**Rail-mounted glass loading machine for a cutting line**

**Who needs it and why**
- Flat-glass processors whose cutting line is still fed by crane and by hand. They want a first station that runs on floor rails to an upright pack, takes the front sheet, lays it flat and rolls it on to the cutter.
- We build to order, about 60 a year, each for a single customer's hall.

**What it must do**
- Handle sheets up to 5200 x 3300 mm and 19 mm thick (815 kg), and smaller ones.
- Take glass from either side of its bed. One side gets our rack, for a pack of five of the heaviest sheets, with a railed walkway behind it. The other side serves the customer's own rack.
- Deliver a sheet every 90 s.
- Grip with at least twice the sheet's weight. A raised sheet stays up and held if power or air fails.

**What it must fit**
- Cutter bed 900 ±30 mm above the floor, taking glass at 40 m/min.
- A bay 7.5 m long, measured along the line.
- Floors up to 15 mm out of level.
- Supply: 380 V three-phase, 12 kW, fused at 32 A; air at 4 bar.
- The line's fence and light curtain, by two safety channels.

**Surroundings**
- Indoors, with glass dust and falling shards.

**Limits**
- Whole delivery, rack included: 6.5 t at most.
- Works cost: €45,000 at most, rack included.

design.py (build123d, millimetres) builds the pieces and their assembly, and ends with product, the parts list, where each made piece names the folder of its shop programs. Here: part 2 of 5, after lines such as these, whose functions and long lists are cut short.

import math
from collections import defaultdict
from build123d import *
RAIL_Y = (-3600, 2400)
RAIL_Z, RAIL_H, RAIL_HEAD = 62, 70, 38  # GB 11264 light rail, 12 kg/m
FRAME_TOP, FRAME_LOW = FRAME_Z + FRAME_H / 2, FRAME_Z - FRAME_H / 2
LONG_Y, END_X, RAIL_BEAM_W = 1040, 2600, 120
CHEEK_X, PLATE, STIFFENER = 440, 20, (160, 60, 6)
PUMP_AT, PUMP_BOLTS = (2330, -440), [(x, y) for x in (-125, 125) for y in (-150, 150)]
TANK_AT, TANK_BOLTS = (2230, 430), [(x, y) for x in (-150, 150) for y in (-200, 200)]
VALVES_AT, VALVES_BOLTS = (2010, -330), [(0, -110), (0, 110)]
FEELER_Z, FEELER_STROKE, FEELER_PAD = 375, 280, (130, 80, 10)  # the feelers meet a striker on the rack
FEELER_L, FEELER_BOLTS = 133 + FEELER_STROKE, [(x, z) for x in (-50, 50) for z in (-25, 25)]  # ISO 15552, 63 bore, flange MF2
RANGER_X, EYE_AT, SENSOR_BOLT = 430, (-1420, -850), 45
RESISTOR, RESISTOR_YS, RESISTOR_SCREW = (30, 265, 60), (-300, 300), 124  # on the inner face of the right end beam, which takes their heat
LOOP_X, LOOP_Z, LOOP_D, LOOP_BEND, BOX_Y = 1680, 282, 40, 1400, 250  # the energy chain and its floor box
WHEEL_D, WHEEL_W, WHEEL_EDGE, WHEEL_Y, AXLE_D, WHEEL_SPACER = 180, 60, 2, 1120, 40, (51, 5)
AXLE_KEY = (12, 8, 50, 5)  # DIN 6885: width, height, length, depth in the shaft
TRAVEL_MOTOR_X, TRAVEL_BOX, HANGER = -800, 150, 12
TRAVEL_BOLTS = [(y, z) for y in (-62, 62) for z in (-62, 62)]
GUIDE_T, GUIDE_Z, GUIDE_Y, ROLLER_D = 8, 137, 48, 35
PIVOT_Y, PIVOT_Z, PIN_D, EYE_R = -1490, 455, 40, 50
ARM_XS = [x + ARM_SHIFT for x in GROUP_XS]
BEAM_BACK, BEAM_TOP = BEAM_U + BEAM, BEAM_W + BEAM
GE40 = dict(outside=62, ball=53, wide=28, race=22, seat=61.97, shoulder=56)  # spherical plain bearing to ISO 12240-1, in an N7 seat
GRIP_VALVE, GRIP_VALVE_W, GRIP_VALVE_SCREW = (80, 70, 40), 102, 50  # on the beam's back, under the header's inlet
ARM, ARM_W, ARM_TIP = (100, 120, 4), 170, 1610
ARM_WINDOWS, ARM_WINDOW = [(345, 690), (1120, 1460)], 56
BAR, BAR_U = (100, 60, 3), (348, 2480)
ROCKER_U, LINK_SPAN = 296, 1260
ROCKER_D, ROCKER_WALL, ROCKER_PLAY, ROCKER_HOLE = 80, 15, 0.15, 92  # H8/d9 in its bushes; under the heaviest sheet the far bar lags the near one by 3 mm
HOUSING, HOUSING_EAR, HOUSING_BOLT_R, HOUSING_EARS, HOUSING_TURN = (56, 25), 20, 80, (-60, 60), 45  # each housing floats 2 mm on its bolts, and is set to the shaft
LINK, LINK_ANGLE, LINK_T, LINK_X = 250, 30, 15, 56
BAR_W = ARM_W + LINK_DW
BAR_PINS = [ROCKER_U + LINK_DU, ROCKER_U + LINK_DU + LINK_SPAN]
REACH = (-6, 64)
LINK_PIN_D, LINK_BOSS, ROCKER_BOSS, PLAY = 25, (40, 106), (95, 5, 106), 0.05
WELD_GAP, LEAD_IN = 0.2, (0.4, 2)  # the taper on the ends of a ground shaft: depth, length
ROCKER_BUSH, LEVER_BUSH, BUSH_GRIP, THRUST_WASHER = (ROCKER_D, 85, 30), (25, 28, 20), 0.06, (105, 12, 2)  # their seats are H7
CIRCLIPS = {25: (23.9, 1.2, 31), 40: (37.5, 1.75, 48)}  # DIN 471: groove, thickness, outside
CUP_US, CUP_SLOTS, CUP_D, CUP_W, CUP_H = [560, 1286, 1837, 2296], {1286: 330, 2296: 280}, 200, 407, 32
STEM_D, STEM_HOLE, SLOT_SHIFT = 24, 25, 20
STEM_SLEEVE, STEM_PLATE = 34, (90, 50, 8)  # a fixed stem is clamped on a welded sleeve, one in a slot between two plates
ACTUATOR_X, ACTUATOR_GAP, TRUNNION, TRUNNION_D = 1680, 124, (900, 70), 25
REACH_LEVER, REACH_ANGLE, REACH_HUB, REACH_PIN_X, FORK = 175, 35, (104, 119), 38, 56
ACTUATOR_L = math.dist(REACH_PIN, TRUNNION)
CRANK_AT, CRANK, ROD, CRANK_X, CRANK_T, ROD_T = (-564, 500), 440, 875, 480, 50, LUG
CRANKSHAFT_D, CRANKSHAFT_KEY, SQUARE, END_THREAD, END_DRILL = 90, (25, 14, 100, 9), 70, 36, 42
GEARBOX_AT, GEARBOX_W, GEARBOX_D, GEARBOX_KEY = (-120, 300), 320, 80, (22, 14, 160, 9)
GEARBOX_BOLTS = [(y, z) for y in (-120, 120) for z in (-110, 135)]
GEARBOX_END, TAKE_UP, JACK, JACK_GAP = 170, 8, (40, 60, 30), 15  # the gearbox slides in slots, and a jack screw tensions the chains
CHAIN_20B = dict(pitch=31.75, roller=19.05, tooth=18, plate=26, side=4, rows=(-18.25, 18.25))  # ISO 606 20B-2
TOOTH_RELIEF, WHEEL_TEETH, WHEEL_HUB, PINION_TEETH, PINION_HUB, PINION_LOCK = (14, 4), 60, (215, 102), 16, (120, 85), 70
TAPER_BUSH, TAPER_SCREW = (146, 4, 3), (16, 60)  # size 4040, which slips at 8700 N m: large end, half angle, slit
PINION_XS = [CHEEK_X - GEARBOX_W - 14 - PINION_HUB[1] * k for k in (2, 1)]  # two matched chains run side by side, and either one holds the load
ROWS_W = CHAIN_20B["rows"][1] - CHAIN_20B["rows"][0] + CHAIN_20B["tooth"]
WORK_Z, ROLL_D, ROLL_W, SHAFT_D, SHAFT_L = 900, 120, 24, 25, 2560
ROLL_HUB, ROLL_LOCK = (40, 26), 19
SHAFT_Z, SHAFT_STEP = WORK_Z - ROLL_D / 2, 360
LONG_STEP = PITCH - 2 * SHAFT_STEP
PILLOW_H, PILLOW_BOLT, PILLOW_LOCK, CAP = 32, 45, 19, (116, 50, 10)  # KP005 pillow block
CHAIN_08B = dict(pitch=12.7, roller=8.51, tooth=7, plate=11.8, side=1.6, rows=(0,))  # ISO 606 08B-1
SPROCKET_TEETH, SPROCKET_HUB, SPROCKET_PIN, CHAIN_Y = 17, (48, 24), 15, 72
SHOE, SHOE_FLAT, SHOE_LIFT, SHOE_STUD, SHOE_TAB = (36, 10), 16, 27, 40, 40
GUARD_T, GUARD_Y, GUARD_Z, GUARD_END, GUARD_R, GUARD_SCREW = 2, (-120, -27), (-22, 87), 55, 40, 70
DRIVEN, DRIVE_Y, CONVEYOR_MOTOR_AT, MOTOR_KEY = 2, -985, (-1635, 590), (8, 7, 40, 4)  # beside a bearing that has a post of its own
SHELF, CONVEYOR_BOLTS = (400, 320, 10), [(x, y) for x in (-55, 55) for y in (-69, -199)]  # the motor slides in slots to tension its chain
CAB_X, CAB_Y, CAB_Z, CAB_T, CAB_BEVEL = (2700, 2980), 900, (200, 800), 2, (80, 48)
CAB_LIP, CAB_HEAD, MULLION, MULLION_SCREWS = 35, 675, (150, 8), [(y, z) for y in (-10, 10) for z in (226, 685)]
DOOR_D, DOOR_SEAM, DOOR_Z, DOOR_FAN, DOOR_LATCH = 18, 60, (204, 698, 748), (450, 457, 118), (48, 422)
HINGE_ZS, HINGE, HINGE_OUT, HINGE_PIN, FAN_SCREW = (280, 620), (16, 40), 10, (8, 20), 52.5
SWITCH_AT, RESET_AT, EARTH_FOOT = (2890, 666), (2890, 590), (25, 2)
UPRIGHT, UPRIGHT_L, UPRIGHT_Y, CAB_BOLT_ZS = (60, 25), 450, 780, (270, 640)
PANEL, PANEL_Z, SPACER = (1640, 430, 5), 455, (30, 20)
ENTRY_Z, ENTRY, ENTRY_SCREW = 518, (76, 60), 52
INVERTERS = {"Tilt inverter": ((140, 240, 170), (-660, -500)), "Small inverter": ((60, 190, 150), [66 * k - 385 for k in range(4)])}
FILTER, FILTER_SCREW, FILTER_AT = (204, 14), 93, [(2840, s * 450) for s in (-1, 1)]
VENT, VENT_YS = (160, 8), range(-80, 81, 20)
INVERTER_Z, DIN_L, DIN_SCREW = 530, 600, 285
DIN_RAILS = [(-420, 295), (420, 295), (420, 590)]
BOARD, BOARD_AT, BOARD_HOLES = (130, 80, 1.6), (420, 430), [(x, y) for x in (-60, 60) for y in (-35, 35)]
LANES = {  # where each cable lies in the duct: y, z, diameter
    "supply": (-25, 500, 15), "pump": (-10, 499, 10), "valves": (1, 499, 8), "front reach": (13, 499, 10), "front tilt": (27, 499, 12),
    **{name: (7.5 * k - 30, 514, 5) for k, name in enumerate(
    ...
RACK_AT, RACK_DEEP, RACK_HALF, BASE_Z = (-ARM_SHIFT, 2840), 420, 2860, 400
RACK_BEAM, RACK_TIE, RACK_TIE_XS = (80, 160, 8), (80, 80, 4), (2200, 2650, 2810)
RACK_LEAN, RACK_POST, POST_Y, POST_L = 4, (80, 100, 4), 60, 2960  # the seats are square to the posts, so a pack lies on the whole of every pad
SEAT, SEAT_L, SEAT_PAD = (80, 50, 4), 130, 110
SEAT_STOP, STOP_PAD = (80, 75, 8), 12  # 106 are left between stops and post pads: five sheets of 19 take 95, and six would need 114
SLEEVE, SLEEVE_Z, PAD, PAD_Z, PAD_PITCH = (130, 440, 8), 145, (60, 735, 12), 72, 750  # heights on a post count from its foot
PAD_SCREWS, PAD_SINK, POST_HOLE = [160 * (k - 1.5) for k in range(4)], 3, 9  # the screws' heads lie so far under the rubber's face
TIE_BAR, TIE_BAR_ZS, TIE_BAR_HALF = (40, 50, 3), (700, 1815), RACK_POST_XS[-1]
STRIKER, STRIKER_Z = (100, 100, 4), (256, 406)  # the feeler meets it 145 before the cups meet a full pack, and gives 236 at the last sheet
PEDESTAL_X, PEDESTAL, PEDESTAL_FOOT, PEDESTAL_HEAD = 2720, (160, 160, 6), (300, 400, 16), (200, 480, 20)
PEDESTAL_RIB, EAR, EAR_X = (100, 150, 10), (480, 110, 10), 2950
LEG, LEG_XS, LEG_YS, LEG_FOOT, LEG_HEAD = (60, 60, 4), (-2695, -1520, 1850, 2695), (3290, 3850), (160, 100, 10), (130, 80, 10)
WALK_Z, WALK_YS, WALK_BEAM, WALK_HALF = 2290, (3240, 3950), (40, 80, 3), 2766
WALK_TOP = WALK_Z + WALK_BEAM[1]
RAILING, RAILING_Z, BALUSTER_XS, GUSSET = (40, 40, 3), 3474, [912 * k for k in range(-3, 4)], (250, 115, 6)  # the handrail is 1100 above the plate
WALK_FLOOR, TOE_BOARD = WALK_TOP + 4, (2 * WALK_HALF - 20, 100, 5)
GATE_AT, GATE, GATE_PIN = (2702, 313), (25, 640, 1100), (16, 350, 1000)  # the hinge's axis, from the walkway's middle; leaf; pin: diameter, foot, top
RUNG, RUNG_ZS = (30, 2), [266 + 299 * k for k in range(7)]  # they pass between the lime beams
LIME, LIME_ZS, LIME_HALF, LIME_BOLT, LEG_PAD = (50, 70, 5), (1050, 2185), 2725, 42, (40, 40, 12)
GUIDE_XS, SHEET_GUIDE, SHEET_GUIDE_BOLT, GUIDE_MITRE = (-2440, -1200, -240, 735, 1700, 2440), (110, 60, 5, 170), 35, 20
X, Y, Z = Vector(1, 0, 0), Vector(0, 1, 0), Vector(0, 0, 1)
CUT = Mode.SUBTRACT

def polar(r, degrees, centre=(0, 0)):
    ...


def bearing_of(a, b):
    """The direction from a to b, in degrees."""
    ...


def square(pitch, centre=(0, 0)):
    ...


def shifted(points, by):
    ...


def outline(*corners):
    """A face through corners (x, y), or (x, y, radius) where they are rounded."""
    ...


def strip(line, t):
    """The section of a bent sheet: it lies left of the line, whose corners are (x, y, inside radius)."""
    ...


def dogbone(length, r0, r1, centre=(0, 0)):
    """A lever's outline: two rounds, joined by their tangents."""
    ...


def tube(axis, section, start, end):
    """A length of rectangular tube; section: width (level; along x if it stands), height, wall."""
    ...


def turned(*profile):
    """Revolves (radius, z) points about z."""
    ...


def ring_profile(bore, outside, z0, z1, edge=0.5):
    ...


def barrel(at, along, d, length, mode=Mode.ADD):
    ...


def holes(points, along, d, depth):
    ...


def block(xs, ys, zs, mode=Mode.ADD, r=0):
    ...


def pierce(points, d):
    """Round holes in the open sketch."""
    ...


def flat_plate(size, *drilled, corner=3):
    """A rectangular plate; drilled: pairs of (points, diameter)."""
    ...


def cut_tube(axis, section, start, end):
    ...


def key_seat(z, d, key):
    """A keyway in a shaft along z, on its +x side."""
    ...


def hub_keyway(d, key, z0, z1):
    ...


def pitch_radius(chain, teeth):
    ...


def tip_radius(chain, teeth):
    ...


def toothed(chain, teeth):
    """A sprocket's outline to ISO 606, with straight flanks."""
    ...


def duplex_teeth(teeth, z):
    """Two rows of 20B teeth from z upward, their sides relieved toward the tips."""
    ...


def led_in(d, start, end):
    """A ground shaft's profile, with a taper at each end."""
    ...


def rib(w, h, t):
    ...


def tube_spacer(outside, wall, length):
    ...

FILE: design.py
def make_rocker_housing():
    with BuildPart() as part:
        with BuildSketch():
            for angle in HOUSING_EARS:
                add(dogbone(HOUSING_BOLT_R, HOUSING[0], HOUSING_EAR).rotate(Axis.Z, angle))
            pierce([(0, 0)], ROCKER_BUSH[1])
            pierce([polar(HOUSING_BOLT_R, angle) for angle in HOUSING_EARS], 20)
        extrude(amount=HOUSING[1])
    return part.part


def window(plane, centre, length, width, depth):
    """A slot along y through a tube's wall."""
    extrude(plane * Rot(0, 0, 90) * dogbone(length - width, width / 2, width / 2, (centre - (length - width) / 2, 0)), amount=depth, both=True, mode=CUT)


def make_main_arm():
    """y is u; the windows in its top make room for the valves behind the cups."""
    with BuildPart() as part:
        tube("Y", ARM, BEAM_BACK, ARM_TIP)
        holes([(-ARM[0] / 2, ROCKER_U, 0)], X, ROCKER_BOSS[0] + WELD_GAP, ARM[0])
        holes([(-ARM[0] / 2, ROCKER_U + LINK_SPAN, 0)], X, LINK_BOSS[0] + WELD_GAP, ARM[0])
        for a, b in ARM_WINDOWS:
            window(Plane.XY.offset(ARM[1] / 2), (a + b) / 2, b - a, ARM_WINDOW, 10)
    return part.part


BAR_MITRE = 40
BAR_RUN = BAR[1] / 2 * math.tan(math.radians(BAR_MITRE))
FIXED_CUP_US = [u for u in CUP_US if u not in CUP_SLOTS]


def make_cup_bar():
    """Two of its four cups can be shifted in slots to suit the sheet."""
    with BuildPart() as part:
        tube("Y", BAR, BAR_U[0], BAR_U[1])
        extrude(Plane.YZ * outline((BAR_U[1] - 2 * BAR_RUN, -BAR[1] / 2), (BAR_U[1], -BAR[1] / 2), (BAR_U[1], BAR[1] / 2)), amount=BAR[0], both=True, mode=CUT)
        holes([(-BAR[0] / 2, u, 0) for u in BAR_PINS], X, LINK_BOSS[0] + WELD_GAP, BAR[0])
        holes([(0, u, -BAR[1] / 2) for u in FIXED_CUP_US], Z, STEM_SLEEVE + WELD_GAP, BAR[1])
        for u, length in CUP_SLOTS.items():
            window(Plane.XY, u - SLOT_SHIFT, length, STEM_HOLE, BAR[1])
    return part.part


def make_bar_cap():
    return flat_plate((BAR[0] - 3, round(math.hypot(BAR[1], 2 * BAR_RUN)) - 4, BAR[2]), corner=4)


STEM_GRIP = BAR[1] + 2 * STEM_PLATE[2]


def make_stem_sleeve():
    return tube_spacer(STEM_SLEEVE, (STEM_SLEEVE - STEM_HOLE) / 2, STEM_GRIP)


def make_stem_plate():
    """Lies across the bar, and leads the nut's force to its side walls."""
    return flat_plate(STEM_PLATE, ([(0, 0)], STEM_HOLE), corner=6)


def make_lower_link():
    with BuildPart() as part:
        with BuildSketch():
            add(dogbone(LINK, 54, 24))
            pierce([(0, 0)], ROCKER_D)
            pierce([(LINK, 0)], LINK_PIN_D)
        extrude(amount=LINK_T)
        holes([(0, -ROCKER_D, LINK_T / 2)], Y, 8, 2 * ROCKER_D)
    return part.part


def make_upper_link():
    with BuildPart() as part:
        with BuildSketch():
            add(dogbone(LINK, 24, 24))
            pierce([(0, 0), (LINK, 0)], LINK_PIN_D)
        extrude(amount=LINK_T)
    return part.part


ROCKER_X = (ARM_XS[0] - 78, ARM_XS[-1] + 78)
LINK_XS = [x + s * (LINK_X + LINK_T / 2) for x in ARM_XS for s in (-1, 1)]


def make_rocker_shaft():
    with BuildPart() as part:
        turned(*[(ROCKER_D / 2 - ROCKER_WALL, z) for z in ROCKER_X[::-1]], *led_in(ROCKER_D - ROCKER_PLAY, *ROCKER_X))
        holes([(0, -ROCKER_D / 2, x) for x in LINK_XS], Y, 8, ROCKER_D)
        holes([(0, -ROCKER_D / 2, ACTUATOR_X + s * REACH_PIN_X) for s in (-1, 1)], Y, 16, ROCKER_D)
    return part.part


def make_reach_hub():
    with BuildPart() as part:
        turned(*ring_profile(ROCKER_D, REACH_HUB[0], -REACH_HUB[1] / 2, REACH_HUB[1] / 2))
        holes([(0, -REACH_HUB[0] / 2, s * REACH_PIN_X) for s in (-1, 1)], Y, 16, REACH_HUB[0])
    return part.part


def make_reach_lever():
    with BuildPart() as part:
        with BuildSketch():
            add(dogbone(REACH_LEVER, 62, 30))
            pierce([(0, 0)], REACH_HUB[0] + 0.4)
            pierce([(REACH_LEVER, 0)], LEVER_BUSH[1])
        extrude(amount=PLATE)
    return part.part


# ================================================================ conveyor
SPROCKET_PIN_YS = [-LONG_Y - CHAIN_Y + SPROCKET_PIN, SPROCKET_PIN - CHAIN_Y, LONG_Y + CHAIN_Y - SPROCKET_PIN]


def conveyor_shaft(pins):
    with BuildPart() as part:
        revolve(outline((0, SHAFT_L / 2), (0, -SHAFT_L / 2), *led_in(SHAFT_D - PLAY, -SHAFT_L / 2, SHAFT_L / 2)), Axis.Y)
        holes([(-SHAFT_D / 2, y, 0) for y in pins], X, 6, SHAFT_D)
    return part.part


def make_conveyor_shaft():
    return conveyor_shaft(SPROCKET_PIN_YS)


def make_driven_shaft():
    return conveyor_shaft([*SPROCKET_PIN_YS[1:], DRIVE_Y + SPROCKET_PIN])


def small_sprocket():
    """Teeth about z = 0, hub toward +z."""
    tooth = CHAIN_08B["tooth"]
    extrude(Plane.XY.offset(-tooth / 2) * toothed(CHAIN_08B, SPROCKET_TEETH), amount=tooth, dir=Z)
    barrel((0, 0, 0), Z, *SPROCKET_HUB)
    holes([(0, 0, -tooth / 2)], Z, SHAFT_D, tooth + SPROCKET_HUB[1])


def make_sprocket():
    with BuildPart() as part:
        small_sprocket()
        holes([(-SPROCKET_HUB[0] / 2, 0, SPROCKET_PIN)], X, 6, SPROCKET_HUB[0])
    return part.part


def make_motor_sprocket():
    with BuildPart() as part:
        small_sprocket()
        hub_keyway(SHAFT_D, MOTOR_KEY, -CHAIN_08B["tooth"], SPROCKET_HUB[1])
        holes([(-SPROCKET_HUB[0] / 2, 0, SPROCKET_PIN)], X, 6, SPROCKET_HUB[0] / 2)
    return part.part


def guard(span):
    """A hood with rolled ends over one chain; its foot lies on the bridge, at z = 0."""
    (y0, y1), (low, top), t, end = GUARD_Y, GUARD_Z, GUARD_T, span / 2 + GUARD_END
    straight, back_low = end - GUARD_R - 2, 10
    with BuildPart() as part:
        extrude(Plane.YZ * strip([(14, t), (y1, t, t), (y1, top, t), (y0, top, t), (y0, low)], t), amount=end, both=True)
        for s in (-1, 1):
            block(sorted((s * (GUARD_SCREW + 25), s * end)), (y1 - 5, 20), (0, back_low), CUT)
            block(sorted((s * straight, s * end)), (y0, y1), (top - 2 * t, top), CUT)
            corner = outline((s * (end + 1), top + 1), (s * straight, top + 1), (s * straight, top - 2 * t), (s * end, top - 2 * t, GUARD_R), (s * end, 0), (s * (end + 1), 0))
            extrude(Plane.XZ * corner, amount=-y0, dir=-Y, mode=CUT)
            extrude(Plane.XZ * Pos(s * span / 2, PILLOW_H) * Rot(0, 0, -90) * dogbone(80, 16, 16), amount=-y0, dir=-Y, mode=CUT)
        ends = strip([(end, back_low), (end, top, GUARD_R - t), (-end, top, GUARD_R - t), (-end, back_low)], t)
        extrude(Plane.XZ.offset(2 * t - y1) * ends, amount=y1 - y0 - 4 * t, dir=-Y)
        holes([(s * GUARD_SCREW, 0, 0) for s in (-1, 1)], Z, 7, t)
    return part.part


def make_chain_guard():
    return guard(SHAFT_STEP)


def make_long_guard():
    return guard(LONG_STEP)


# ================================================================ cabinet
CAB_IN, MULLION_Z = CAB_Y - CAB_T, (CAB_Z[0] + CAB_HEAD) / 2 + 18
CAB_BOLTS = [(s * UPRIGHT_Y, z) for s in (-1, 1) for z in CAB_BOLT_ZS]
FILTER_SCREWS = [p for at in FILTER_AT for p in square(2 * FILTER_SCREW, at)]


def make_cabinet_body():
    """Back, floor and sill in one; cooling air leaves through two filters under the floor."""
    (x0, x1), (z0, z1) = CAB_X, CAB_Z
    with BuildPart() as part:
        extrude(Plane.XZ * strip([(x0, z1 - CAB_T), (x0, z0, CAB_T), (x1, z0, CAB_T), (x1, z0 + CAB_LIP)], CAB_T), amount=CAB_IN, both=True)
        holes([(x0, y, z) for y, z in CAB_BOLTS], X, 11, CAB_T)
        block((x0, x0 + CAB_T), (-ENTRY[0] / 2, ENTRY[0] / 2), (ENTRY_Z - ENTRY[1] / 2, ENTRY_Z + ENTRY[1] / 2), CUT, 4)
        holes([(x0, s * ENTRY_SCREW, ENTRY_Z) for s in (-1, 1)], X, 5.5, CAB_T)
        holes([(x1, DOOR_SEAM + y, z) for y, z in MULLION_SCREWS if z < CAB_HEAD], -X, 5.5, CAB_T)
        with BuildSketch(Plane.XY.offset(z0)):
            with Locations(*[(x, y + dy) for x, y in FILTER_AT for dy in VENT_YS]):
                SlotOverall(*VENT)
            with Locations(*FILTER_SCREWS):
                Circle(4.5 / 2)
        extrude(amount=CAB_T, mode=CUT)
    return part.part


CAB_TOP = [(CAB_X[1], CAB_Z[1] - CAB_BEVEL[1]), (CAB_X[1] - CAB_BEVEL[0], CAB_Z[1])]


def make_cabinet_roof():
    with BuildPart() as part:
        extrude(Plane.XZ * strip([(CAB_X[1], CAB_HEAD), *[(*p, CAB_T) for p in CAB_TOP], (CAB_X[0], CAB_Z[1])], CAB_T), amount=CAB_IN, both=True)
        holes([(CAB_X[1], DOOR_SEAM + y, z) for y, z in MULLION_SCREWS if z > CAB_HEAD], -X, 5.5, CAB_T)
    return part.part


def cabinet_side(*drilled):
    with BuildPart() as part:
        with BuildSketch():
            add(outline((CAB_X[0], CAB_Z[0], 4), (CAB_X[1], CAB_Z[0], 4), *[(*p, 4) for p in CAB_TOP], (CAB_X[0], CAB_Z[1], 1)))
            for points, d in drilled:
                pierce(points, d)
        extrude(amount=CAB_T)
    return part.part


def make_switch_side():
    return cabinet_side(([SWITCH_AT], 22.5), (square(48, SWITCH_AT), 4.5))


def make_button_side():
    return cabinet_side(([SWITCH_AT, RESET_AT], 22.5))


def make_jamb():
    """Joins sill and head at a side of the opening, so that the gasket lands all round."""
    with BuildPart() as part:
        with BuildSketch():
            Rectangle(CAB_LIP, CAB_HEAD - CAB_Z[0] - CAB_LIP)
        extrude(amount=CAB_T)
    return part.part


def make_mullion():
    latches = [(s * DOOR_LATCH[0], DOOR_LATCH[1]) for s in (-1, 1)]
    return flat_plate((MULLION[0], CAB_HEAD - CAB_Z[0] + 20, MULLION[1]), (shifted(latches, (0, -MULLION_Z)), 8), (shifted(MULLION_SCREWS, (0, -MULLION_Z)), 5))


def door_fan(s):
    return s * DOOR_FAN[0] + DOOR_SEAM / 2, DOOR_FAN[1]


def door(s):
    """Its face lies on z = 0 and its edges are folded to -z; x is the cabinet's y. s: the side of its hinges."""
    t, (low, middle, high) = CAB_T, DOOR_Z
    inner, outer = DOOR_SEAM + s * (1.5 + 2 * t), s * (CAB_Y - 2 * t)
    corners = [Vector(*p) for p in [(inner, low + 2 * t), (outer, low + 2 * t), (outer, high - 2 * t), (inner, middle - 2 * t)][::s]]
    with BuildPart() as part:
        with BuildSketch():
            add(outline(*[(p.X, p.Y) for p in corners]))
            pierce([door_fan(s)], DOOR_FAN[2])
            pierce(square(2 * FAN_SCREW, door_fan(s)), 4.5)
            pierce([(DOOR_SEAM + s * DOOR_LATCH[0], DOOR_LATCH[1])], 22.5)
        extrude(amount=-t)
        for a, b in zip(corners, corners[1:] + corners[:1]):
            along = (b - a).normalized()
            section = Plane(origin=a + along, x_dir=along.cross(Z), z_dir=-along)
            extrude(section * strip([(2 * t, -DOOR_D), (2 * t, 0, t), (0, 0)], t), amount=(b - a).length - 2, dir=along)
    return part.part


def make_near_door():
    return door(-1)


def make_far_door():
    return door(1)


def make_panel_spacer():
    with BuildPart() as part:
        Cylinder(SPACER[0] / 2, SPACER[1])
        Hole(11 / 2)
    return part.part


def inverter_screws(size, y):
    return [(y, INVERTER_Z + s * (size[1] / 2 + 8)) for s in (-1, 1)]


def make_mounting_panel():
    with BuildPart() as part:
        with BuildSketch():
            with Locations((0, PANEL_Z)):
                RectangleRounded(PANEL[0], PANEL[1], 5)
            with Locations((0, ENTRY_Z)):
                RectangleRounded(130, 80, 10, mode=CUT)
            pierce(CAB_BOLTS, 11)
            pierce([p for size, ys in INVERTERS.values() for y in ys for p in inverter_screws(size, y)], 5)
            pierce([(y + s * DIN_SCREW, z) for y, z in DIN_RAILS for s in (-1, 1)], 5)
            pierce(shifted(BOARD_HOLES, BOARD_AT), 3)
        extrude(amount=PANEL[2])
    return part.part


def make_output_board():
    """Eight 24 V channels between the PLC and the valve coils: grip, release, blow-off and feeler for each side."""
    return flat_plate(BOARD, (BOARD_HOLES, 3.2))


# ================================================================ rack
RACK_LOW = BASE_Z - RACK_BEAM[1]
POST_MITRE, TOP_PAD = 45, POST_L - PAD_Z - 3 * PAD_PITCH - 5
PAD_ZS = [PAD_Z + PAD_PITCH * k + length / 2 for k, length in enumerate([PAD[1]] * 3 + [TOP_PAD])]
PAD_SCREW_ZS = [z + dz for z in PAD_ZS for dz in PAD_SCREWS]
SUNK_HEAD = 11.2  # ISO 10642 M5


def make_rack_beam():
    return cut_tube("X", RACK_BEAM, -RACK_HALF, RACK_HALF)


def make_rack_tie():
    half = (RACK_DEEP - RACK_BEAM[0]) / 2
    return cut_tube("Y", RACK_TIE, -half, half)


def make_rack_post():
    """Its foot is cut to the rack's lean."""
    x, y = RACK_POST[0] / 2, RACK_POST[1] / 2
    foot, top = (y * math.tan(math.radians(a)) for a in (RACK_LEAN, POST_MITRE))
    with BuildPart() as part:
        tube("Z", RACK_POST, -foot, POST_L)
        for corner in (((-y, -foot), (y, -foot), (y, foot)), ((-y, POST_L), (y, POST_L - 2 * top), (y, POST_L))):
            extrude(Plane.YZ * outline(*corner), amount=RACK_POST[0], both=True, mode=CUT)
        holes([(0, -y, z) for z in PAD_SCREW_ZS], Y, 5, RACK_POST[2])
        holes([(-x, 0, z) for z in PAD_SCREW_ZS], X, POST_HOLE, 2 * x)
    return part.part


def make_seat():
    return cut_tube("Y", SEAT, -SEAT_L, 0)


def make_seat_stop():
    """Shuts a seat's front end, and rises 13 above its rubber."""
    return flat_plate(SEAT_STOP)


def make_striker():
    return cut_tube("Z", STRIKER, *STRIKER_Z)


def make_post_splice():
    return flat_plate(SLEEVE, corner=8)


def pad(length, screws=()):
    """A length of extruded rubber strip."""
    with BuildPart() as part:
        Box(PAD[0], length, PAD[2], align=(Align.CENTER, Align.CENTER, Align.MIN))
        for y in screws:
            with Locations((0, y, PAD[2])):
                CounterSinkHole(5.5 / 2, SUNK_HEAD / 2 + PAD_SINK, counter_sink_angle=90)
    return part.part


def make_post_pad():
    return pad(PAD[1], PAD_SCREWS)


def make_top_pad():
    return pad(TOP_PAD, PAD_SCREWS)


def make_seat_pad():
    return pad(SEAT_PAD)


def make_stop_pad():
    return pad(STOP_PAD)


def make_tie_bar():
    return cut_tube("X", TIE_BAR, -TIE_BAR_HALF, TIE_BAR_HALF)


def make_pedestal():
    return cut_tube("Z", PEDESTAL, PEDESTAL_FOOT[2], RACK_LOW - PEDESTAL_HEAD[2])


def make_pedestal_foot():
    return flat_plate(PEDESTAL_FOOT, ([(x, y) for x in (-115, 115) for y in (-165, 165)], 18), corner=10)


def make_pedestal_head():
    return flat_plate(PEDESTAL_HEAD, corner=10)


def make_pedestal_rib():
    return rib(*PEDESTAL_RIB)


def make_lifting_ear():
    return flat_plate(EAR, ([(70, 0), (185, 0)], 60), corner=25)


def make_leg():
    return cut_tube("Z", LEG, LEG_FOOT[2], WALK_Z - LEG_HEAD[2])


def make_leg_pad():
    return flat_plate(LEG_PAD, ([(0, 0)], 8))


def make_leg_foot():
    return flat_plate(LEG_FOOT, ([(-58, 0), (58, 0)], 14))


def make_leg_head():
    return flat_plate(LEG_HEAD)


def make_rung():
    with BuildPart() as part:
        with BuildSketch(Plane.ZX):
            Circle(RUNG[0] / 2)
            Circle(RUNG[0] / 2 - RUNG[1], mode=CUT)
        extrude(amount=(LEG_YS[1] - LEG_YS[0] - LEG[1]) / 2, both=True)
    return part.part


def make_walkway_beam():
    return cut_tube("X", WALK_BEAM, -WALK_HALF, WALK_HALF)


BEARER = (LEG[0], WALK_BEAM[1], 3)


def make_bearer():
    return cut_tube("Y", BEARER, WALK_YS[0] + WALK_BEAM[0] / 2, WALK_YS[1] - WALK_BEAM[0] / 2)


WALK_PLATE = (2 * LEG_XS[-1] + LEG[0]) / 3


def make_walkway_plate():
    """Lies on both beams, and is notched round the balusters."""
    span = WALK_YS[1] - WALK_YS[0]
    with BuildPart() as part:
        with BuildSketch():
            Rectangle(WALK_PLATE - 2, span - 10)
            with GridLocations(WALK_PLATE / 2, span, 3, 2):
                RectangleRounded(RAILING[0] + 32, RAILING[0] + 4, 2, mode=CUT)
        extrude(amount=4)
    return part.part


def make_baluster():
    return cut_tube("Z", RAILING, WALK_TOP, RAILING_Z - RAILING[1])


def make_handrail():
    """Serves as the knee rail too."""
    return cut_tube("X", RAILING, -WALK_HALF, WALK_HALF)


def make_toe_board():
    return flat_plate(TOE_BOARD)


def gusset(left):
    w, h, t = GUSSET
    with BuildPart() as part:
        with BuildSketch():
            add(outline((-left, -55, 3), (w / 2, -55, 3), (w / 2, 10, 5), (20, h, 3), (-20, h, 3), *[(-left, 10, 5)] * (left > 20)))
        extrude(amount=t)
    return part.part


def make_gusset():
    return gusset(GUSSET[0] / 2)


def make_end_gusset():
    return gusset(20)


def make_lime_beam():
    """An angle: its corner is the x axis, its legs point to +y and +z; it is fitted with the long leg down."""
    w, h, wall = LIME
    with BuildPart() as part:
        extrude(Plane.YZ * outline((0, 0), (h, 0), (h, wall), (wall, wall), (wall, w), (0, w)), amount=LIME_HALF, both=True)
        holes([(x, LIME_BOLT, 0) for x in LEG_XS], Z, 9, wall)
        holes([(x + s * SHEET_GUIDE_BOLT, 35, 0) for x in GUIDE_XS for s in (-1, 1)], Z, 11, wall)
    return part.part


def make_sheet_guide():
    deep, high, wall, length = SHEET_GUIDE
    with BuildPart() as part:
        tube("X", (deep, high, wall), -length / 2, length / 2)
        for s in (-1, 1):
            run = deep * math.tan(math.radians(GUIDE_MITRE))
            extrude(outline((s * length / 2, deep / 2), (s * (length / 2 - run), -deep / 2), (s * length / 2, -deep / 2)), amount=high, both=True, mode=CUT)
        holes([(s * SHEET_GUIDE_BOLT, deep / 2, 0) for s in (-1, 1)], -Y, 11, wall)
    return part.part


# ================================================================ bought: standard parts
def hexagon(across_flats, z0, z1):
    extrude(Plane.XY.offset(z0) * outline(*[polar(across_flats / math.sqrt(3), 60 * k) for k in range(6)]), amount=z1 - z0, dir=Z)


HEXES = {8: (13, 5.3), 10: (16, 6.4), 12: (18, 7.5), 14: (21, 8.8), 16: (24, 10), 20: (30, 12.5)}


def hex_bolt(d, length):
    with BuildPart() as part:
        barrel((0, 0, 0), -Z, d, length)
        hexagon(HEXES[d][0], 0, HEXES[d][1])
    return part.part


def hexagon_socket(d, z):
    extrude(Plane.XY.offset(z) * outline(*[polar(0.33 * d, 60 * k) for k in range(6)]), amount=0.4 * d, dir=-Z, mode=CUT)


def screw(d, length, head, high):
    with BuildPart() as part:
        barrel((0, 0, 0), -Z, d, length)
        if head:
            barrel((0, 0, 0), Z, head, high)
        hexagon_socket(d, high)
    return part.part


def sunk_screw(d, length, head):
    with BuildPart() as part:
        turned((0, -length), (d / 2, -length), (d / 2, (d - head) / 2), (head / 2, 0), (0, 0))
        hexagon_socket(d, 0)
    return part.part


def nut(d, across_flats, high):
    with BuildPart() as part:
        hexagon(across_flats, 0, high)
        holes([(0, 0, 0)], Z, d, high)
    return part.part


def stud(d, length, foot=None):
    with BuildPart() as part:
        barrel((0, 0, 0), Z, d, length)
        if foot:
            barrel((0, 0, 0), Z, *foot)
    return part.part


def make_earth_lug():
    with BuildPart() as part:
        barrel((0, 0, 0), Z, 12, 1.2)
        block((0, 14), (-3, 3), (0, 1.2))
        block((12, 22), (-3, 3), (0, 6), r=2.5)
        holes([(0, 0, 0)], Z, 6.4, 1.2)
    return part.part


def spring_pin(d, length):
    with BuildPart() as part:
        Cylinder(d / 2, length)
        Cylinder(0.3 * d, length, mode=CUT)
    return part.part


def parallel_key(key):
    """Lies as in a shaft along z, its underside on x = 0."""
    w, h, length, _ = key
    with BuildPart() as part:
        extrude(Plane(origin=(0, 0, 0), x_dir=Z, z_dir=X) * dogbone(length - w, w / 2, w / 2, ((w - length) / 2, 0)), amount=h, dir=X)
    return part.part


def circlip(d):
    groove, t, outside = CIRCLIPS[d]
    with BuildPart() as part:
        with BuildSketch():
            Circle(outside / 2)
            Circle(groove / 2, mode=CUT)
            Rectangle(outside, 3, align=(Align.MIN, Align.CENTER), mode=CUT)
        extrude(amount=t)
    return part.part


def bush(bore, outside, length, flange=0, t=0):
    """Runs from z = 0 to -length; a flange lies above z = 0."""
    with BuildPart() as part:
        barrel((0, 0, 0), -Z, outside + BUSH_GRIP, length)
        if flange:
            barrel((0, 0, 0), Z, flange, t)
        holes([(0, 0, t)], -Z, bore, length + t)
    return part.part


def rubber_buffer(d, high, thread, stud):
    with BuildPart() as part:
        turned((0, -stud), (thread / 2, -stud), (thread / 2, 0), (d / 2, 0), (d / 2, high, 3), (0, high))
    return part.part


def tube_plug(section):
    """Its shank reaches into the tube, below z = 0; the ribs, 1 mm oversize, are drawn pressed flat."""
    w, h, wall = section
    with BuildPart() as part:
        with BuildSketch():
            RectangleRounded(w, h, 2 * wall)
        extrude(amount=3)
        with BuildSketch():
            RectangleRounded(w - 2 * wall + 0.06, h - 2 * wall + 0.06, wall)
            RectangleRounded(w - 2 * wall - 5, h - 2 * wall - 5, 1, mode=CUT)
        extrude(amount=-15)
    return part.part


def make_rocker_plug():
    """Its ribs are drawn pressed flat."""
    r = ROCKER_D / 2 - ROCKER_WALL + BUSH_GRIP / 2
    with BuildPart() as part:
        turned((0, 0), (r - 2.5, 0), (r - 2.5, -10), (r - 1, -10), (r, -8), (r, 0), (r + 10, 0), (r + 10, 3, 2), (0, 3))
    return part.part


def make_rail():
    half = [(35, 0), (35, 6), (4, 13), (4, 46), (RAIL_HEAD / 2, 51), (RAIL_HEAD / 2, RAIL_H, 6)]
    with BuildPart() as part:
        extrude(Plane.XZ.offset(-RAIL_Y[1]) * outline(*half, *[(-c[0], *c[1:]) for c in half[::-1]]), amount=RAIL_Y[1] - RAIL_Y[0], dir=-Y)
    return part.part


def race(d, z0, z1, rib, play=0.0):
    """The outside of a unit's turning part about z, with the shoulder that its bearing holds."""
    r, middle = d / 2 + play, (z0 + z1) / 2
    return [(r, z0), (r, middle - rib - play), (r + 3, middle - rib - play), (r + 3, middle + rib + play), (r, middle + rib + play), (r, z1)]


def race_room(plane, d, z0, z1, rib):
    revolve(plane * Plane.XZ * outline((0, z0), *race(d, z0, z1, rib, PLAY), (0, z1)), Axis(plane.origin, plane.z_dir), mode=CUT)


def flange_housing(size):
    with BuildPart() as part:
        with BuildSketch():
            RectangleRounded(size["side"], size["side"], (size["side"] - size["pitch"]) / 2)
            pierce(square(size["pitch"]), size["hole"])
        extrude(amount=size["flange"])
        barrel((0, 0, 0), Z, 0.8 * size["side"], size["high"])
        race_room(Plane.XY, 1.3 * size["bore"], 0, size["high"], 6)
    return part.part


def flange_ring(size):
    d, (z0, z1) = 1.3 * size["bore"], size["ring"]
    with BuildPart() as part:
        turned((size["bore"] / 2, z0), (d / 2, z0), *race(d, 0, size["high"], 6)[1:-1], (d / 2, z1), (size["bore"] / 2, z1))
        holes([(0, 0, size["lock"][2])], X, size["lock"][0], d)
    return part.part


def make_pillow_block():
    """The shaft runs along z; the base lies toward -y."""
    with BuildPart() as part:
        with BuildSketch():
            Circle(29)
            with Locations((0, 6 - PILLOW_H)):
                Rectangle(112, 12)
            add(outline((-34, -22), (34, -22), (28, 0), (-28, 0)))
        extrude(amount=13, both=True)
        holes([(s * PILLOW_BOLT, -PILLOW_H, 0) for s in (-1, 1)], Y, 10, 12)
        race_room(Plane.XY, 33, -13, 13, 4)
    return part.part


def make_pillow_ring():
    with BuildPart() as part:
        turned((SHAFT_D / 2, -15), *race(33, -15, 15, 4), (18.5, 15), (18.5, 24), (SHAFT_D / 2, 24))
        holes([(0, 0, PILLOW_LOCK)], X, 6, SHAFT_D)
    return part.part


def joint_ring(ball, wide, *others):
    """A ring of a spherical plain bearing, about its middle; others: the rest of its section, from +z to -z."""
    a, b = ((math.sqrt(ball**2 - wide**2) / 2, s * wide / 2) for s in (-1, 1))
    with BuildPart() as part:
        with BuildSketch(Plane.XZ):
            with BuildLine():
                ThreePointArc(a, (ball / 2, 0), b)
                Polyline(b, *others, a)
            make_face()
        revolve(axis=Axis.Z)
    return part.part


def make_joint_ball():
    r, h = PIN_D / 2, GE40["wide"] / 2
    return joint_ring(GE40["ball"] - 2 * PLAY, 2 * h, (r + 0.6, h), (r, h - 0.6), (r, 0.6 - h), (r + 0.6, -h))


def make_joint_race():
    r, h = GE40["outside"] / 2, GE40["race"] / 2
    return joint_ring(GE40["ball"], 2 * h, (r - 1, h), (r, h - 1), (r, 1 - h), (r - 1, -h))


def make_roller_stud():
    with BuildPart() as part:
        turned((0, -19.5), (12, -19.5), (12, -18.9), *race(14, -18.9, -0.7, 4), (12, -0.7), (12, 0), (8, 0), (8, 32.5), (0, 32.5))
    return part.part


def make_roller_ring():
    with BuildPart() as part:
        turned(*race(14, -18.8, -0.8, 4, PLAY), (ROLLER_D / 2, -0.8), (ROLLER_D / 2, -18.8))
    return part.part


def make_gate_hinge():
    """A pin between two collars, whose feet are welded to a baluster; the spring is left undrawn."""
    d, low, top = GATE_PIN
    with BuildPart() as part:
        barrel((0, 0, low), Z, d, top - low)
        for z in (low, top - 30):
            barrel((0, 0, z), Z, 24, 30)
            block((2, 14), (0, 50), (z, z + 30))
    return part.part


def make_gate_leaf():
    """Points to -y from its hinge; the middle bar meets the baluster opposite, so that the gate opens inward only."""
    (thick, long, high), (d, low, top) = GATE, GATE_PIN
    xs = (-thick / 2, thick / 2)
    with BuildPart() as part:
        barrel((0, 0, low + 30.2), Z, 24, top - low - 60.4)
        block((-8, 8), (-20, -5), (low + 30.2, top - 30.2))
        for y in (-42, -long):
            block(xs, (y, y + 25), (300, high))
        for z, end in ((300, long), (680, long + 28), (high - 40, long)):
            block(xs, (-end, -17), (z, z + 40))
        holes([(0, 0, low)], Z, d + 2 * PLAY, top - low)
    return part.part


def roller_chain(chain, teeth, centres, lift=0):
    """A closed chain about z, round a sprocket at the origin and one further along x; a shoe lifts its lower run. Its links are drawn as bands."""
    (r0, r1), far = (pitch_radius(chain, n) for n in teeth), (centres, 0)
    lean, inner = math.degrees(math.acos((r0 - r1) / centres)), chain["tooth"] / 2 + 0.2

    def lower_run(out):
        if not lift:
            return [polar(r0 + out, -lean), polar(r1 + out, -lean, far)]
        knee = (centres - SHOE_FLAT) / 2, lift - r0 - out
        start = polar(r0 + out, bearing_of((0, 0), knee) - math.degrees(math.acos((r0 + out) / math.hypot(*knee))))
        return [start, knee, *[(centres - x, y) for x, y in (knee, start)]]

    def loop(out):
        run, a, b = lower_run(out), polar(r1 + out, lean, far), polar(r0 + out, lean)
        return Wire([*map(Edge.make_line, run, run[1:]), Edge.make_three_point_arc(run[-1], polar(r1 + out, 0, far), a),
                     Edge.make_line(a, b), Edge.make_three_point_arc(b, polar(r0 + out, 180), run[0])])

    run, spots = lower_run(0), []
    for a, b in [(polar(r0, lean), polar(r1, lean, far)), *zip(run[::2], run[1::2])]:
        spots += [polar(chain["pitch"] * k, bearing_of(a, b), a) for k in range(int(math.dist(a, b) / chain["pitch"]) + 1)]
    spots = [p for p in spots if all(math.dist(p, (x, 0)) > tip_radius(chain, n) + chain["roller"] / 2 + 0.5 for x, n in zip((0, centres), teeth))]
    half, rows = chain["plate"] / 2, chain["rows"]
    with BuildPart() as part:
        for z in rows:
            for s in (-1, 1):
                extrude(Plane.XY.offset(z + s * inner) * Face(loop(half), [loop(-half)]), amount=chain["side"], dir=s * Z)
        add([Solid.make_cylinder(chain["roller"] / 2, rows[-1] - rows[0] + 2 * inner, Plane((*p, rows[0] - inner))) for p in spots])
    return part.part


def make_chain_shoe():
    """z = 0 is its face."""
    r, high = SHOE[0] / 2, SHOE[1]
    with BuildPart() as part:
        turned((0, -high - SHOE_STUD), (5, -high - SHOE_STUD), (5, -high), (r, -high), (r, -4, 2), (SHOE_FLAT / 2, 0), (0, 0))
    return part.part


def taper_seat(mode):
    """A taper bush's cone in a wheel's hub, and the three screws that lie half in each and draw the cone in."""
    (large, angle, _), long, end = TAPER_BUSH, WHEEL_HUB[1], WHEEL_HUB[1] - ROWS_W / 2
    cone = outline((0, end), (0, end - long), (large / 2 - long * math.tan(math.radians(angle)), end - long), (large / 2, end))
    revolve(Plane.XZ * cone, Axis.Z, mode=mode)
    for k in range(3):
        barrel((*polar(large / 2 - 2, 120 * k + 30), end), -Z, *TAPER_SCREW, mode)


def make_chain_wheel():
    """Its teeth lie about z = 0."""
    (hub, long), half = WHEEL_HUB, ROWS_W / 2
    root, web = pitch_radius(CHAIN_20B, WHEEL_TEETH) - CHAIN_20B["plate"] / 2 - 2, CHAIN_20B["tooth"] / 2
    with BuildPart() as part:
        duplex_teeth(WHEEL_TEETH, -half)
        holes([(0, 0, -half)], Z, 2 * (root - 14), ROWS_W)
        barrel((0, 0, -web - 1), Z, 2 * root, 2 * web + 2)
        barrel((0, 0, -half), Z, hub, long)
        holes([(*polar(190, 60 * k), -half) for k in range(6)], Z, 130, ROWS_W)
        taper_seat(CUT)
    return part.part


def make_taper_bush():
    """Slit, and closed on the shaft; its screws are drawn as one with it."""
    (large, _, slit), ends = TAPER_BUSH, (-ROWS_W / 2, WHEEL_HUB[1] - ROWS_W / 2)
    with BuildPart() as part:
        taper_seat(Mode.ADD)
        holes([(0, 0, ends[0])], Z, CRANKSHAFT_D - PLAY, WHEEL_HUB[1])
        hub_keyway(CRANKSHAFT_D, CRANKSHAFT_KEY, *ends)
        block((-large, 0), (-slit / 2, slit / 2), ends, CUT)
    return part.part


def make_conveyor_wheel():
    """Its hub points to +z."""
    r, h, bore, (hub, long) = ROLL_D / 2, ROLL_W / 2, SHAFT_D / 2, ROLL_HUB
    side = [(22, h), (25, h - 4), (r - 14, h - 4), (r - 11, h), (r - 0.3, h, 3)]
    with BuildPart() as part:
        turned((bore, long - 0.5), (bore + 0.5, long), (hub / 2, long), (hub / 2, h), *side, (r, 0), *[(c[0], -c[1], *c[2:]) for c in side[::-1]], (bore + 0.5, -h), (bore, 0.5 - h))
        holes([(0, 0, ROLL_LOCK)], X, 6, hub / 2)
    return part.part


# ================================================================ bought: drives
def motor(at, along, d, length, box):
    """A finned three-phase motor with its fan cowl; box: the way its terminal box points."""
    plane = Plane(origin=at, x_dir=box, z_dir=along)
    fins = outline(*[polar(d / 2 - 10 * low, 20 * k + turn) for k in range(18) for low, turn in ((1, -3), (0, -2), (0, 2), (1, 3))])
    extrude(plane * fins, amount=0.6 * length, dir=along)
    barrel(at, along, d + 4, 14)
    barrel(plane.from_local_coords((0, 0, 0.6 * length)), along, d, 0.4 * length)
    add(plane.location * Solid.make_box(55, 90, 90, Plane((d / 2 - 20, -45, 0.3 * length - 45))))


def make_travel_gearmotor():
    """A bevel gearbox with a hollow shaft along x; the motor points to -y."""
    half = TRAVEL_BOX / 2
    with BuildPart() as part:
        block((-half, half), (-130, 85), (-90, 90), r=18)
        motor((0, -130, 0), -Y, 175, 400, -X)
        race_room(Plane.YZ, 60, -half, half, 40)
        holes([(half, y, z) for y, z in TRAVEL_BOLTS], -X, 10, 22)
    return part.part


def make_travel_output():
    half = TRAVEL_BOX / 2
    with BuildPart() as part:
        turned((AXLE_D / 2, -half), *race(60, -half, half, 40), (AXLE_D / 2, half))
        hub_keyway(AXLE_D, AXLE_KEY, -half, half)
    return part.part


OUTPUT_D, OUTPUT_L = 95, 2 * PINION_HUB[1]


def make_tilt_gearmotor():
    """A bevel-helical gearbox that is bolted to the cheek by its face x = 0."""
    with BuildPart() as part:
        block((-GEARBOX_W, 0), (-GEARBOX_END, 230), (-170, 170), r=45)
        barrel((-GEARBOX_W, 0, 0), -X, 190, 12)
        motor((-GEARBOX_W / 2, 230, -45), Y, 220, 470, -X)
        race_room(Plane.YZ, OUTPUT_D, -GEARBOX_W - 12, -120, 40)
        holes([(0, y, z) for y, z in GEARBOX_BOLTS], -X, 20, 36)
    return part.part

def make_tilt_output():
    """z = 0 is the gearbox's face; the pinions' seat is its far end."""
    tip = PINION_XS[0] - CHEEK_X
    seat, r = tip + OUTPUT_L, (GEARBOX_D - PLAY) / 2
    with BuildPart() as part:
        turned((0, tip), (r - 1, tip), (r, tip + 1), (r, seat), (OUTPUT_D / 2, seat), *race(OUTPUT_D, -GEARBOX_W - 12, -120, 40)[1:-1], (OUTPUT_D / 2, -121), (0, -121))
        key_seat((tip + seat) / 2, GEARBOX_D, GEARBOX_KEY)
    return part.part


def make_conveyor_gearmotor():
    """Foot-mounted and helical; its shaft points to +y, and y = 0 is the chain's plane."""
    low = FRAME_TOP + SHELF[2] - CONVEYOR_MOTOR_AT[1]
    with BuildPart() as part:
        block((-72, 72), (-214, -54), (low, low + 18))
        block((-40, 40), (-214, -65), (low, 0))
        barrel((0, -50, 0), -Y, 80, 15)
        block((-42, 42), (-235, -65), (-55, 60), r=10)
        motor((0, -235, 10), -Y, 170, 300, Z)
        race_room(Plane.ZX, 32, -130, -50, 20)
        holes([(x, y, low) for x, y in CONVEYOR_BOLTS], Z, 9, 18)
    return part.part


MOTOR_KEY_AT = 19


def make_conveyor_output():
    r = (SHAFT_D - PLAY) / 2
    with BuildPart() as part:
        turned((0, -129), (16, -129), *race(32, -130, -50, 20)[1:-1], (16, -44), (r, -44), (r, 6), (0, 6))
        key_seat(-MOTOR_KEY_AT, SHAFT_D, MOTOR_KEY)
    return part.part


def actuator_stroke(reach):
    return math.dist(polar(REACH_LEVER, REACH_ANGLE + reach, (ROCKER_U, ARM_W)), TRUNNION) - ACTUATOR_L


def make_actuator_case():
    """A trunnion-mounted screw actuator: trunnions along x, rod toward +z, motor behind."""
    with BuildPart() as part:
        block((-55, 55), (-60, 60), (-70, 70), r=15)
        barrel((0.5 - ACTUATOR_GAP / 2, 0, 0), X, 50, ACTUATOR_GAP - 1)
        barrel((0, 0, 70), Z, 80, 300)
        motor((0, 0, -70), -Z, 160, 270, Y)
        holes([(0, 0, 110 + actuator_stroke(REACH[0]))], Z, 60 + 2 * PLAY, 30 + actuator_stroke(REACH[1]) - actuator_stroke(REACH[0]))
        holes([(0, 0, 300)], Z, 45 + 2 * PLAY, 70)
        for s in (-1, 1):
            holes([(s * ACTUATOR_GAP / 2, 0, 0)], -s * X, 20, 34)
    return part.part


def make_actuator_rod():
    with BuildPart() as part:
        barrel((0, 0, 110), Z, 60, 30)
        barrel((0, 0, 110), Z, 45, ACTUATOR_L - 200)
        block((-FORK / 2, FORK / 2), (-25, 25), (ACTUATOR_L - 92, ACTUATOR_L + 25), r=12)
        block((-12.8, 12.8), (-25, 25), (ACTUATOR_L - 70, ACTUATOR_L + 25), CUT)
        holes([(-FORK / 2, 0, ACTUATOR_L)], X, LINK_PIN_D, FORK)
    return part.part


def make_trunnion_screw():
    with BuildPart() as part:
        turned((0, -27), (10, -27), (10, 0), (12.5 - PLAY / 2, 0), (12.5 - PLAY / 2, PLATE + 1), (18, PLATE + 1), (18, PLATE + 17), (0, PLATE + 17))
        extrude(Plane.XY.offset(PLATE + 17) * outline(*[polar(7, 60 * k) for k in range(6)]), amount=10, dir=-Z, mode=CUT)
    return part.part


def make_feeler_cylinder():
    """An air cylinder on a rear flange."""
    with BuildPart() as part:
        block((-60, 60), (-37.5, 37.5), (0, 12))
        barrel((0, 0, 12), Z, 70, FEELER_L - 12)
        hexagon(46, FEELER_L, FEELER_L + 14)
        holes([(0, 0, 25)], Z, 63, FEELER_STROKE + 25)
        holes([(0, 0, 25)], Z, 20 + 2 * PLAY, FEELER_L)
        holes([(x, y, 0) for x, y in FEELER_BOLTS], Z, 9, 12)
    return part.part


FEELER_TIP = FEELER_L + 105


def make_feeler_rod():
    with BuildPart() as part:
        barrel((0, 0, 25), Z, 63 - 2 * PLAY, 25)
        barrel((0, 0, 25), Z, 20, FEELER_TIP - 25)
        holes([(0, 0, FEELER_TIP)], -Z, 6, 10)
    return part.part


# ================================================================ bought: vacuum
STEM_W = BAR_W + STEM_GRIP / 2
STEM_TOP, STEM_LOW, BARB = CUP_W - CUP_H - STEM_W, -STEM_GRIP - 16, 28
VALVE_W, FEED_BARB = STEM_W + STEM_LOW - 17, 42


def make_suction_cup():
    """Nitrile with a double lip on its backing plate, which lies on z = 0."""
    r = CUP_D / 2
    with BuildPart() as part:
        turned((8, 0), (45, 0), (r - 18, 6), (r - 6, 14, 6), (r, CUP_H - 2), (r - 2, CUP_H), (r - 10, CUP_H - 10), (r - 20, CUP_H - 12),
               (r - 20, CUP_H - 5), (r - 23, CUP_H - 5), (r - 30, 16), (8, 14))
    return part.part


def make_cup_stem():
    """z = 0 is its seat. The hollow plunger gives 15 mm against its spring, and is drawn as one with its threaded sleeve."""
    coils = [p for k in range(4) for z in [14 + 6 * k] for p in ((9, z), (13, z + 0.5), (13, z + 3), (9, z + 3.5))]
    with BuildPart() as part:
        turned((4, STEM_LOW - 10), (6.58, STEM_LOW - 10), (6.58, STEM_LOW), (STEM_D / 2, STEM_LOW), (STEM_D / 2, 12), (9, 12), *coils, (9, STEM_TOP - 3),
               (16, STEM_TOP - 3), (16, STEM_TOP), (8, STEM_TOP), (8, STEM_TOP + 14), (4, STEM_TOP + 14))
        hexagon(41, 0, 12)
        holes([(0, 0, 0)], Z, 8, 12)
    return part.part


def cup_valve(beyond):
    """A tee or elbow with a cock, which is shut by hand on cups that a small sheet leaves open; G1/4 (ISO 228) on top, barbs along y."""
    with BuildPart() as part:
        hexagon(20, -24, 0)
        barrel((0, -BARB, -17), Y, 8, BARB + beyond)
        block((9, 20), (-2, 2), (-22, -2))
        holes([(0, 0, 0)], -Z, 13.16, 11)
        holes([(0, 0, 0)], -Z, 8, 20)
        holes([(0, -BARB, -17)], Y, 6, BARB + beyond)
    return part.part


def make_feed_valve():
    """The first cock of a bar: a run tee, fed from below, so that the hose from the header has room to loop in the arm."""
    with BuildPart() as part:
        hexagon(20, -24, 0)
        barrel((0, 0, -17), Y, 8, BARB)
        barrel((0, 0, 0), -Z, 8, FEED_BARB)
        block((9, 20), (-2, 2), (-22, -2))
        holes([(0, 0, 0)], -Z, 13.16, 11)
        holes([(0, 0, 0)], -Z, 8, 22)
        holes([(0, 0, 0)], -Z, 6, FEED_BARB)
        holes([(0, 0, -17)], Y, 6, BARB)
    return part.part


def make_hose_nipple():
    with BuildPart() as part:
        turned((3, -3), (5, -3), (5, 0), (6.5, 0), (6.5, 6), (4, 6), (4, 24), (3, 24))
    return part.part


def make_vacuum_pump():
    with BuildPart() as part:
        for y in (-150, 150):
            block((-140, 140), (y - 20, y + 20), (0, 12))
            block((-90, 90), (y - 20, y + 20), (0, 40))
        block((-105, 105), (-300, 40), (30, 270), r=25)
        for k in range(8):
            block((105, 115), (-275 + 40 * k, -263 + 40 * k), (55, 245))
        motor((0, 40, 125), Y, 175, 280, -X)
        barrel((0, -60, 270), Z, 110, 60)
        holes([(x, y, 0) for x, y in PUMP_BOLTS], Z, 9, 12)
    return part.part


def make_vacuum_tank():
    with BuildPart() as part:
        for y in (-200, 200):
            block((-165, 165), (y - 20, y + 20), (0, 12))
            block((-70, 70), (y - 20, y + 20), (0, 50))
        revolve(Plane((0, 0, 148)) * outline((0, -320), (128, -320, 70), (128, 320, 70), (0, 320)), Axis((0, 0, 148), Y))
        revolve(Plane((0, 0, 148)) * outline((0, -317), (125, -317, 67), (125, 317, 67), (0, 317)), Axis((0, 0, 148), Y), mode=CUT)
        for x in (-35, 35):
            barrel((x, -318, 148), -Y, 30, 25)
        holes([(x, y, 0) for x, y in TANK_BOLTS], Z, 9, 12)
    return part.part


def make_valve_block():
    with BuildPart() as part:
        block((-45, 45), (-125, 125), (0, 12))
        block((-45, 45), (-92, 92), (0, 55))
        for k in range(3):
            block((-38, 38), (36 * k - 67, 36 * k - 35), (55, 105), r=3)
        barrel((0, 66, 55), Z, 44, 70)
        holes([(x, y, 0) for x, y in VALVES_BOLTS], Z, 9, 12)
    return part.part


def make_grip_valve():
    """Its foot lies on y = 0. Behind a check valve it holds the valve that grips and releases, the blow-off valve, and the side's vacuum switch."""
    long, deep, high = GRIP_VALVE
    with BuildPart() as part:
        block((-GRIP_VALVE_SCREW - 10, GRIP_VALVE_SCREW + 10), (0, 6), (-high / 2, high / 2))
        block((-long / 2, long / 2), (0, deep), (-high / 2, high / 2), r=3)
        holes([(s * GRIP_VALVE_SCREW, 0, 0) for s in (-1, 1)], Y, 6.6, 6)
    return part.part


# ================================================================ bought: electrics
def make_laser_sensor():
    with BuildPart() as part:
        block((-55, 55), (-28, 28), (0, 6))
        block((-36, 36), (-28, 28), (0, 50), r=4)
        holes([(s * SENSOR_BOLT, 0, 0) for s in (-1, 1)], Z, 6.6, 6)
    return part.part


def make_proximity_switch():
    """M18 x 1, with one of its two nuts on z = 0; it is set 5 short of the crank, and switches at 8."""
    with BuildPart() as part:
        barrel((0, 0, CHEEK_X - CRANK_X + 5), Z, 18, 65)
        hexagon(24, 0, 5)
    return part.part


def make_glass_sensor():
    """M18 x 1, with its lock nut on z = 0; it looks along +z."""
    with BuildPart() as part:
        barrel((0, 0, -35), Z, 18, 65)
        hexagon(24, 0, 5)
    return part.part


def make_supply_box():
    with BuildPart() as part:
        block((-80, 80), (-60, 60), (0, 4))
        block((-55, 55), (-60, 60), (0, 80), r=6)
        holes([(s * 68, 0, 0) for s in (-1, 1)], Z, 9, 4)
    return part.part


def make_chain_end():
    """The energy chain's mounting bracket, with its strain relief."""
    with BuildPart() as part:
        block((-50, 50), (-30, 30), (0, 4))
        barrel((0, 0, 0), Z, 56, 40)
        holes([(0, 0, 0)], Z, LOOP_D + 0.4, 40)
        holes([(-40, 0, 0), (40, 0, 0)], Z, 6.6, 4)
    return part.part


def make_cable_entry():
    """Lies on the outside of the cabinet's back, at z = 0."""
    with BuildPart() as part:
        block((-62, 62), (-38, 38), (-14, 0))
        for y, z, d in LANES.values():
            holes([(y, z - ENTRY_Z, 0)], -Z, d + 0.2, 14)
        holes([(s * ENTRY_SCREW, 0, 0) for s in (-1, 1)], -Z, 5, 12)
    return part.part


def inverter(size):
    w, h, deep = size
    with BuildPart() as part:
        block((-w / 2, w / 2), (-h / 2 - 16, h / 2 + 16), (0, 4))
        block((-w / 2, w / 2), (-h / 2, h / 2), (0, deep), r=5)
        block((-32, 32), (h / 2 - 90, h / 2 - 15), (deep, deep + 6))
        for k in range(5):
            block((w * (k - 2) / 6 - 4, w * (k - 2) / 6 + 4), (h / 2 - 6, h / 2), (12, 55), CUT)
        holes([(0, y - INVERTER_Z, 0) for _, y in inverter_screws(size, 0)], Z, 5.5, 4)
    return part.part


def make_braking_resistor():
    w, h, deep = RESISTOR
    with BuildPart() as part:
        block((-w / 2, w / 2), (-h / 2, h / 2), (0, 3))
        block((-w / 2, w / 2), (16 - h / 2, h / 2 - 16), (0, deep))
        holes([(0, s * RESISTOR_SCREW, 0) for s in (-1, 1)], Z, 5.5, 3)
    return part.part


def make_din_rail():
    """Top hat 35 x 7.5, EN 60715."""
    half = [(13.5, 0), (13.5, 6.5), (17.5, 6.5), (17.5, 7.5), (12.5, 7.5), (12.5, 1)]
    with BuildPart() as part:
        extrude(Plane.YZ * outline(*half, *[(-y, z) for y, z in half[::-1]]), amount=DIN_L / 2, both=True)
        holes([(s * DIN_SCREW, 0, 0) for s in (-1, 1)], Z, 5.5, 1)
    return part.part
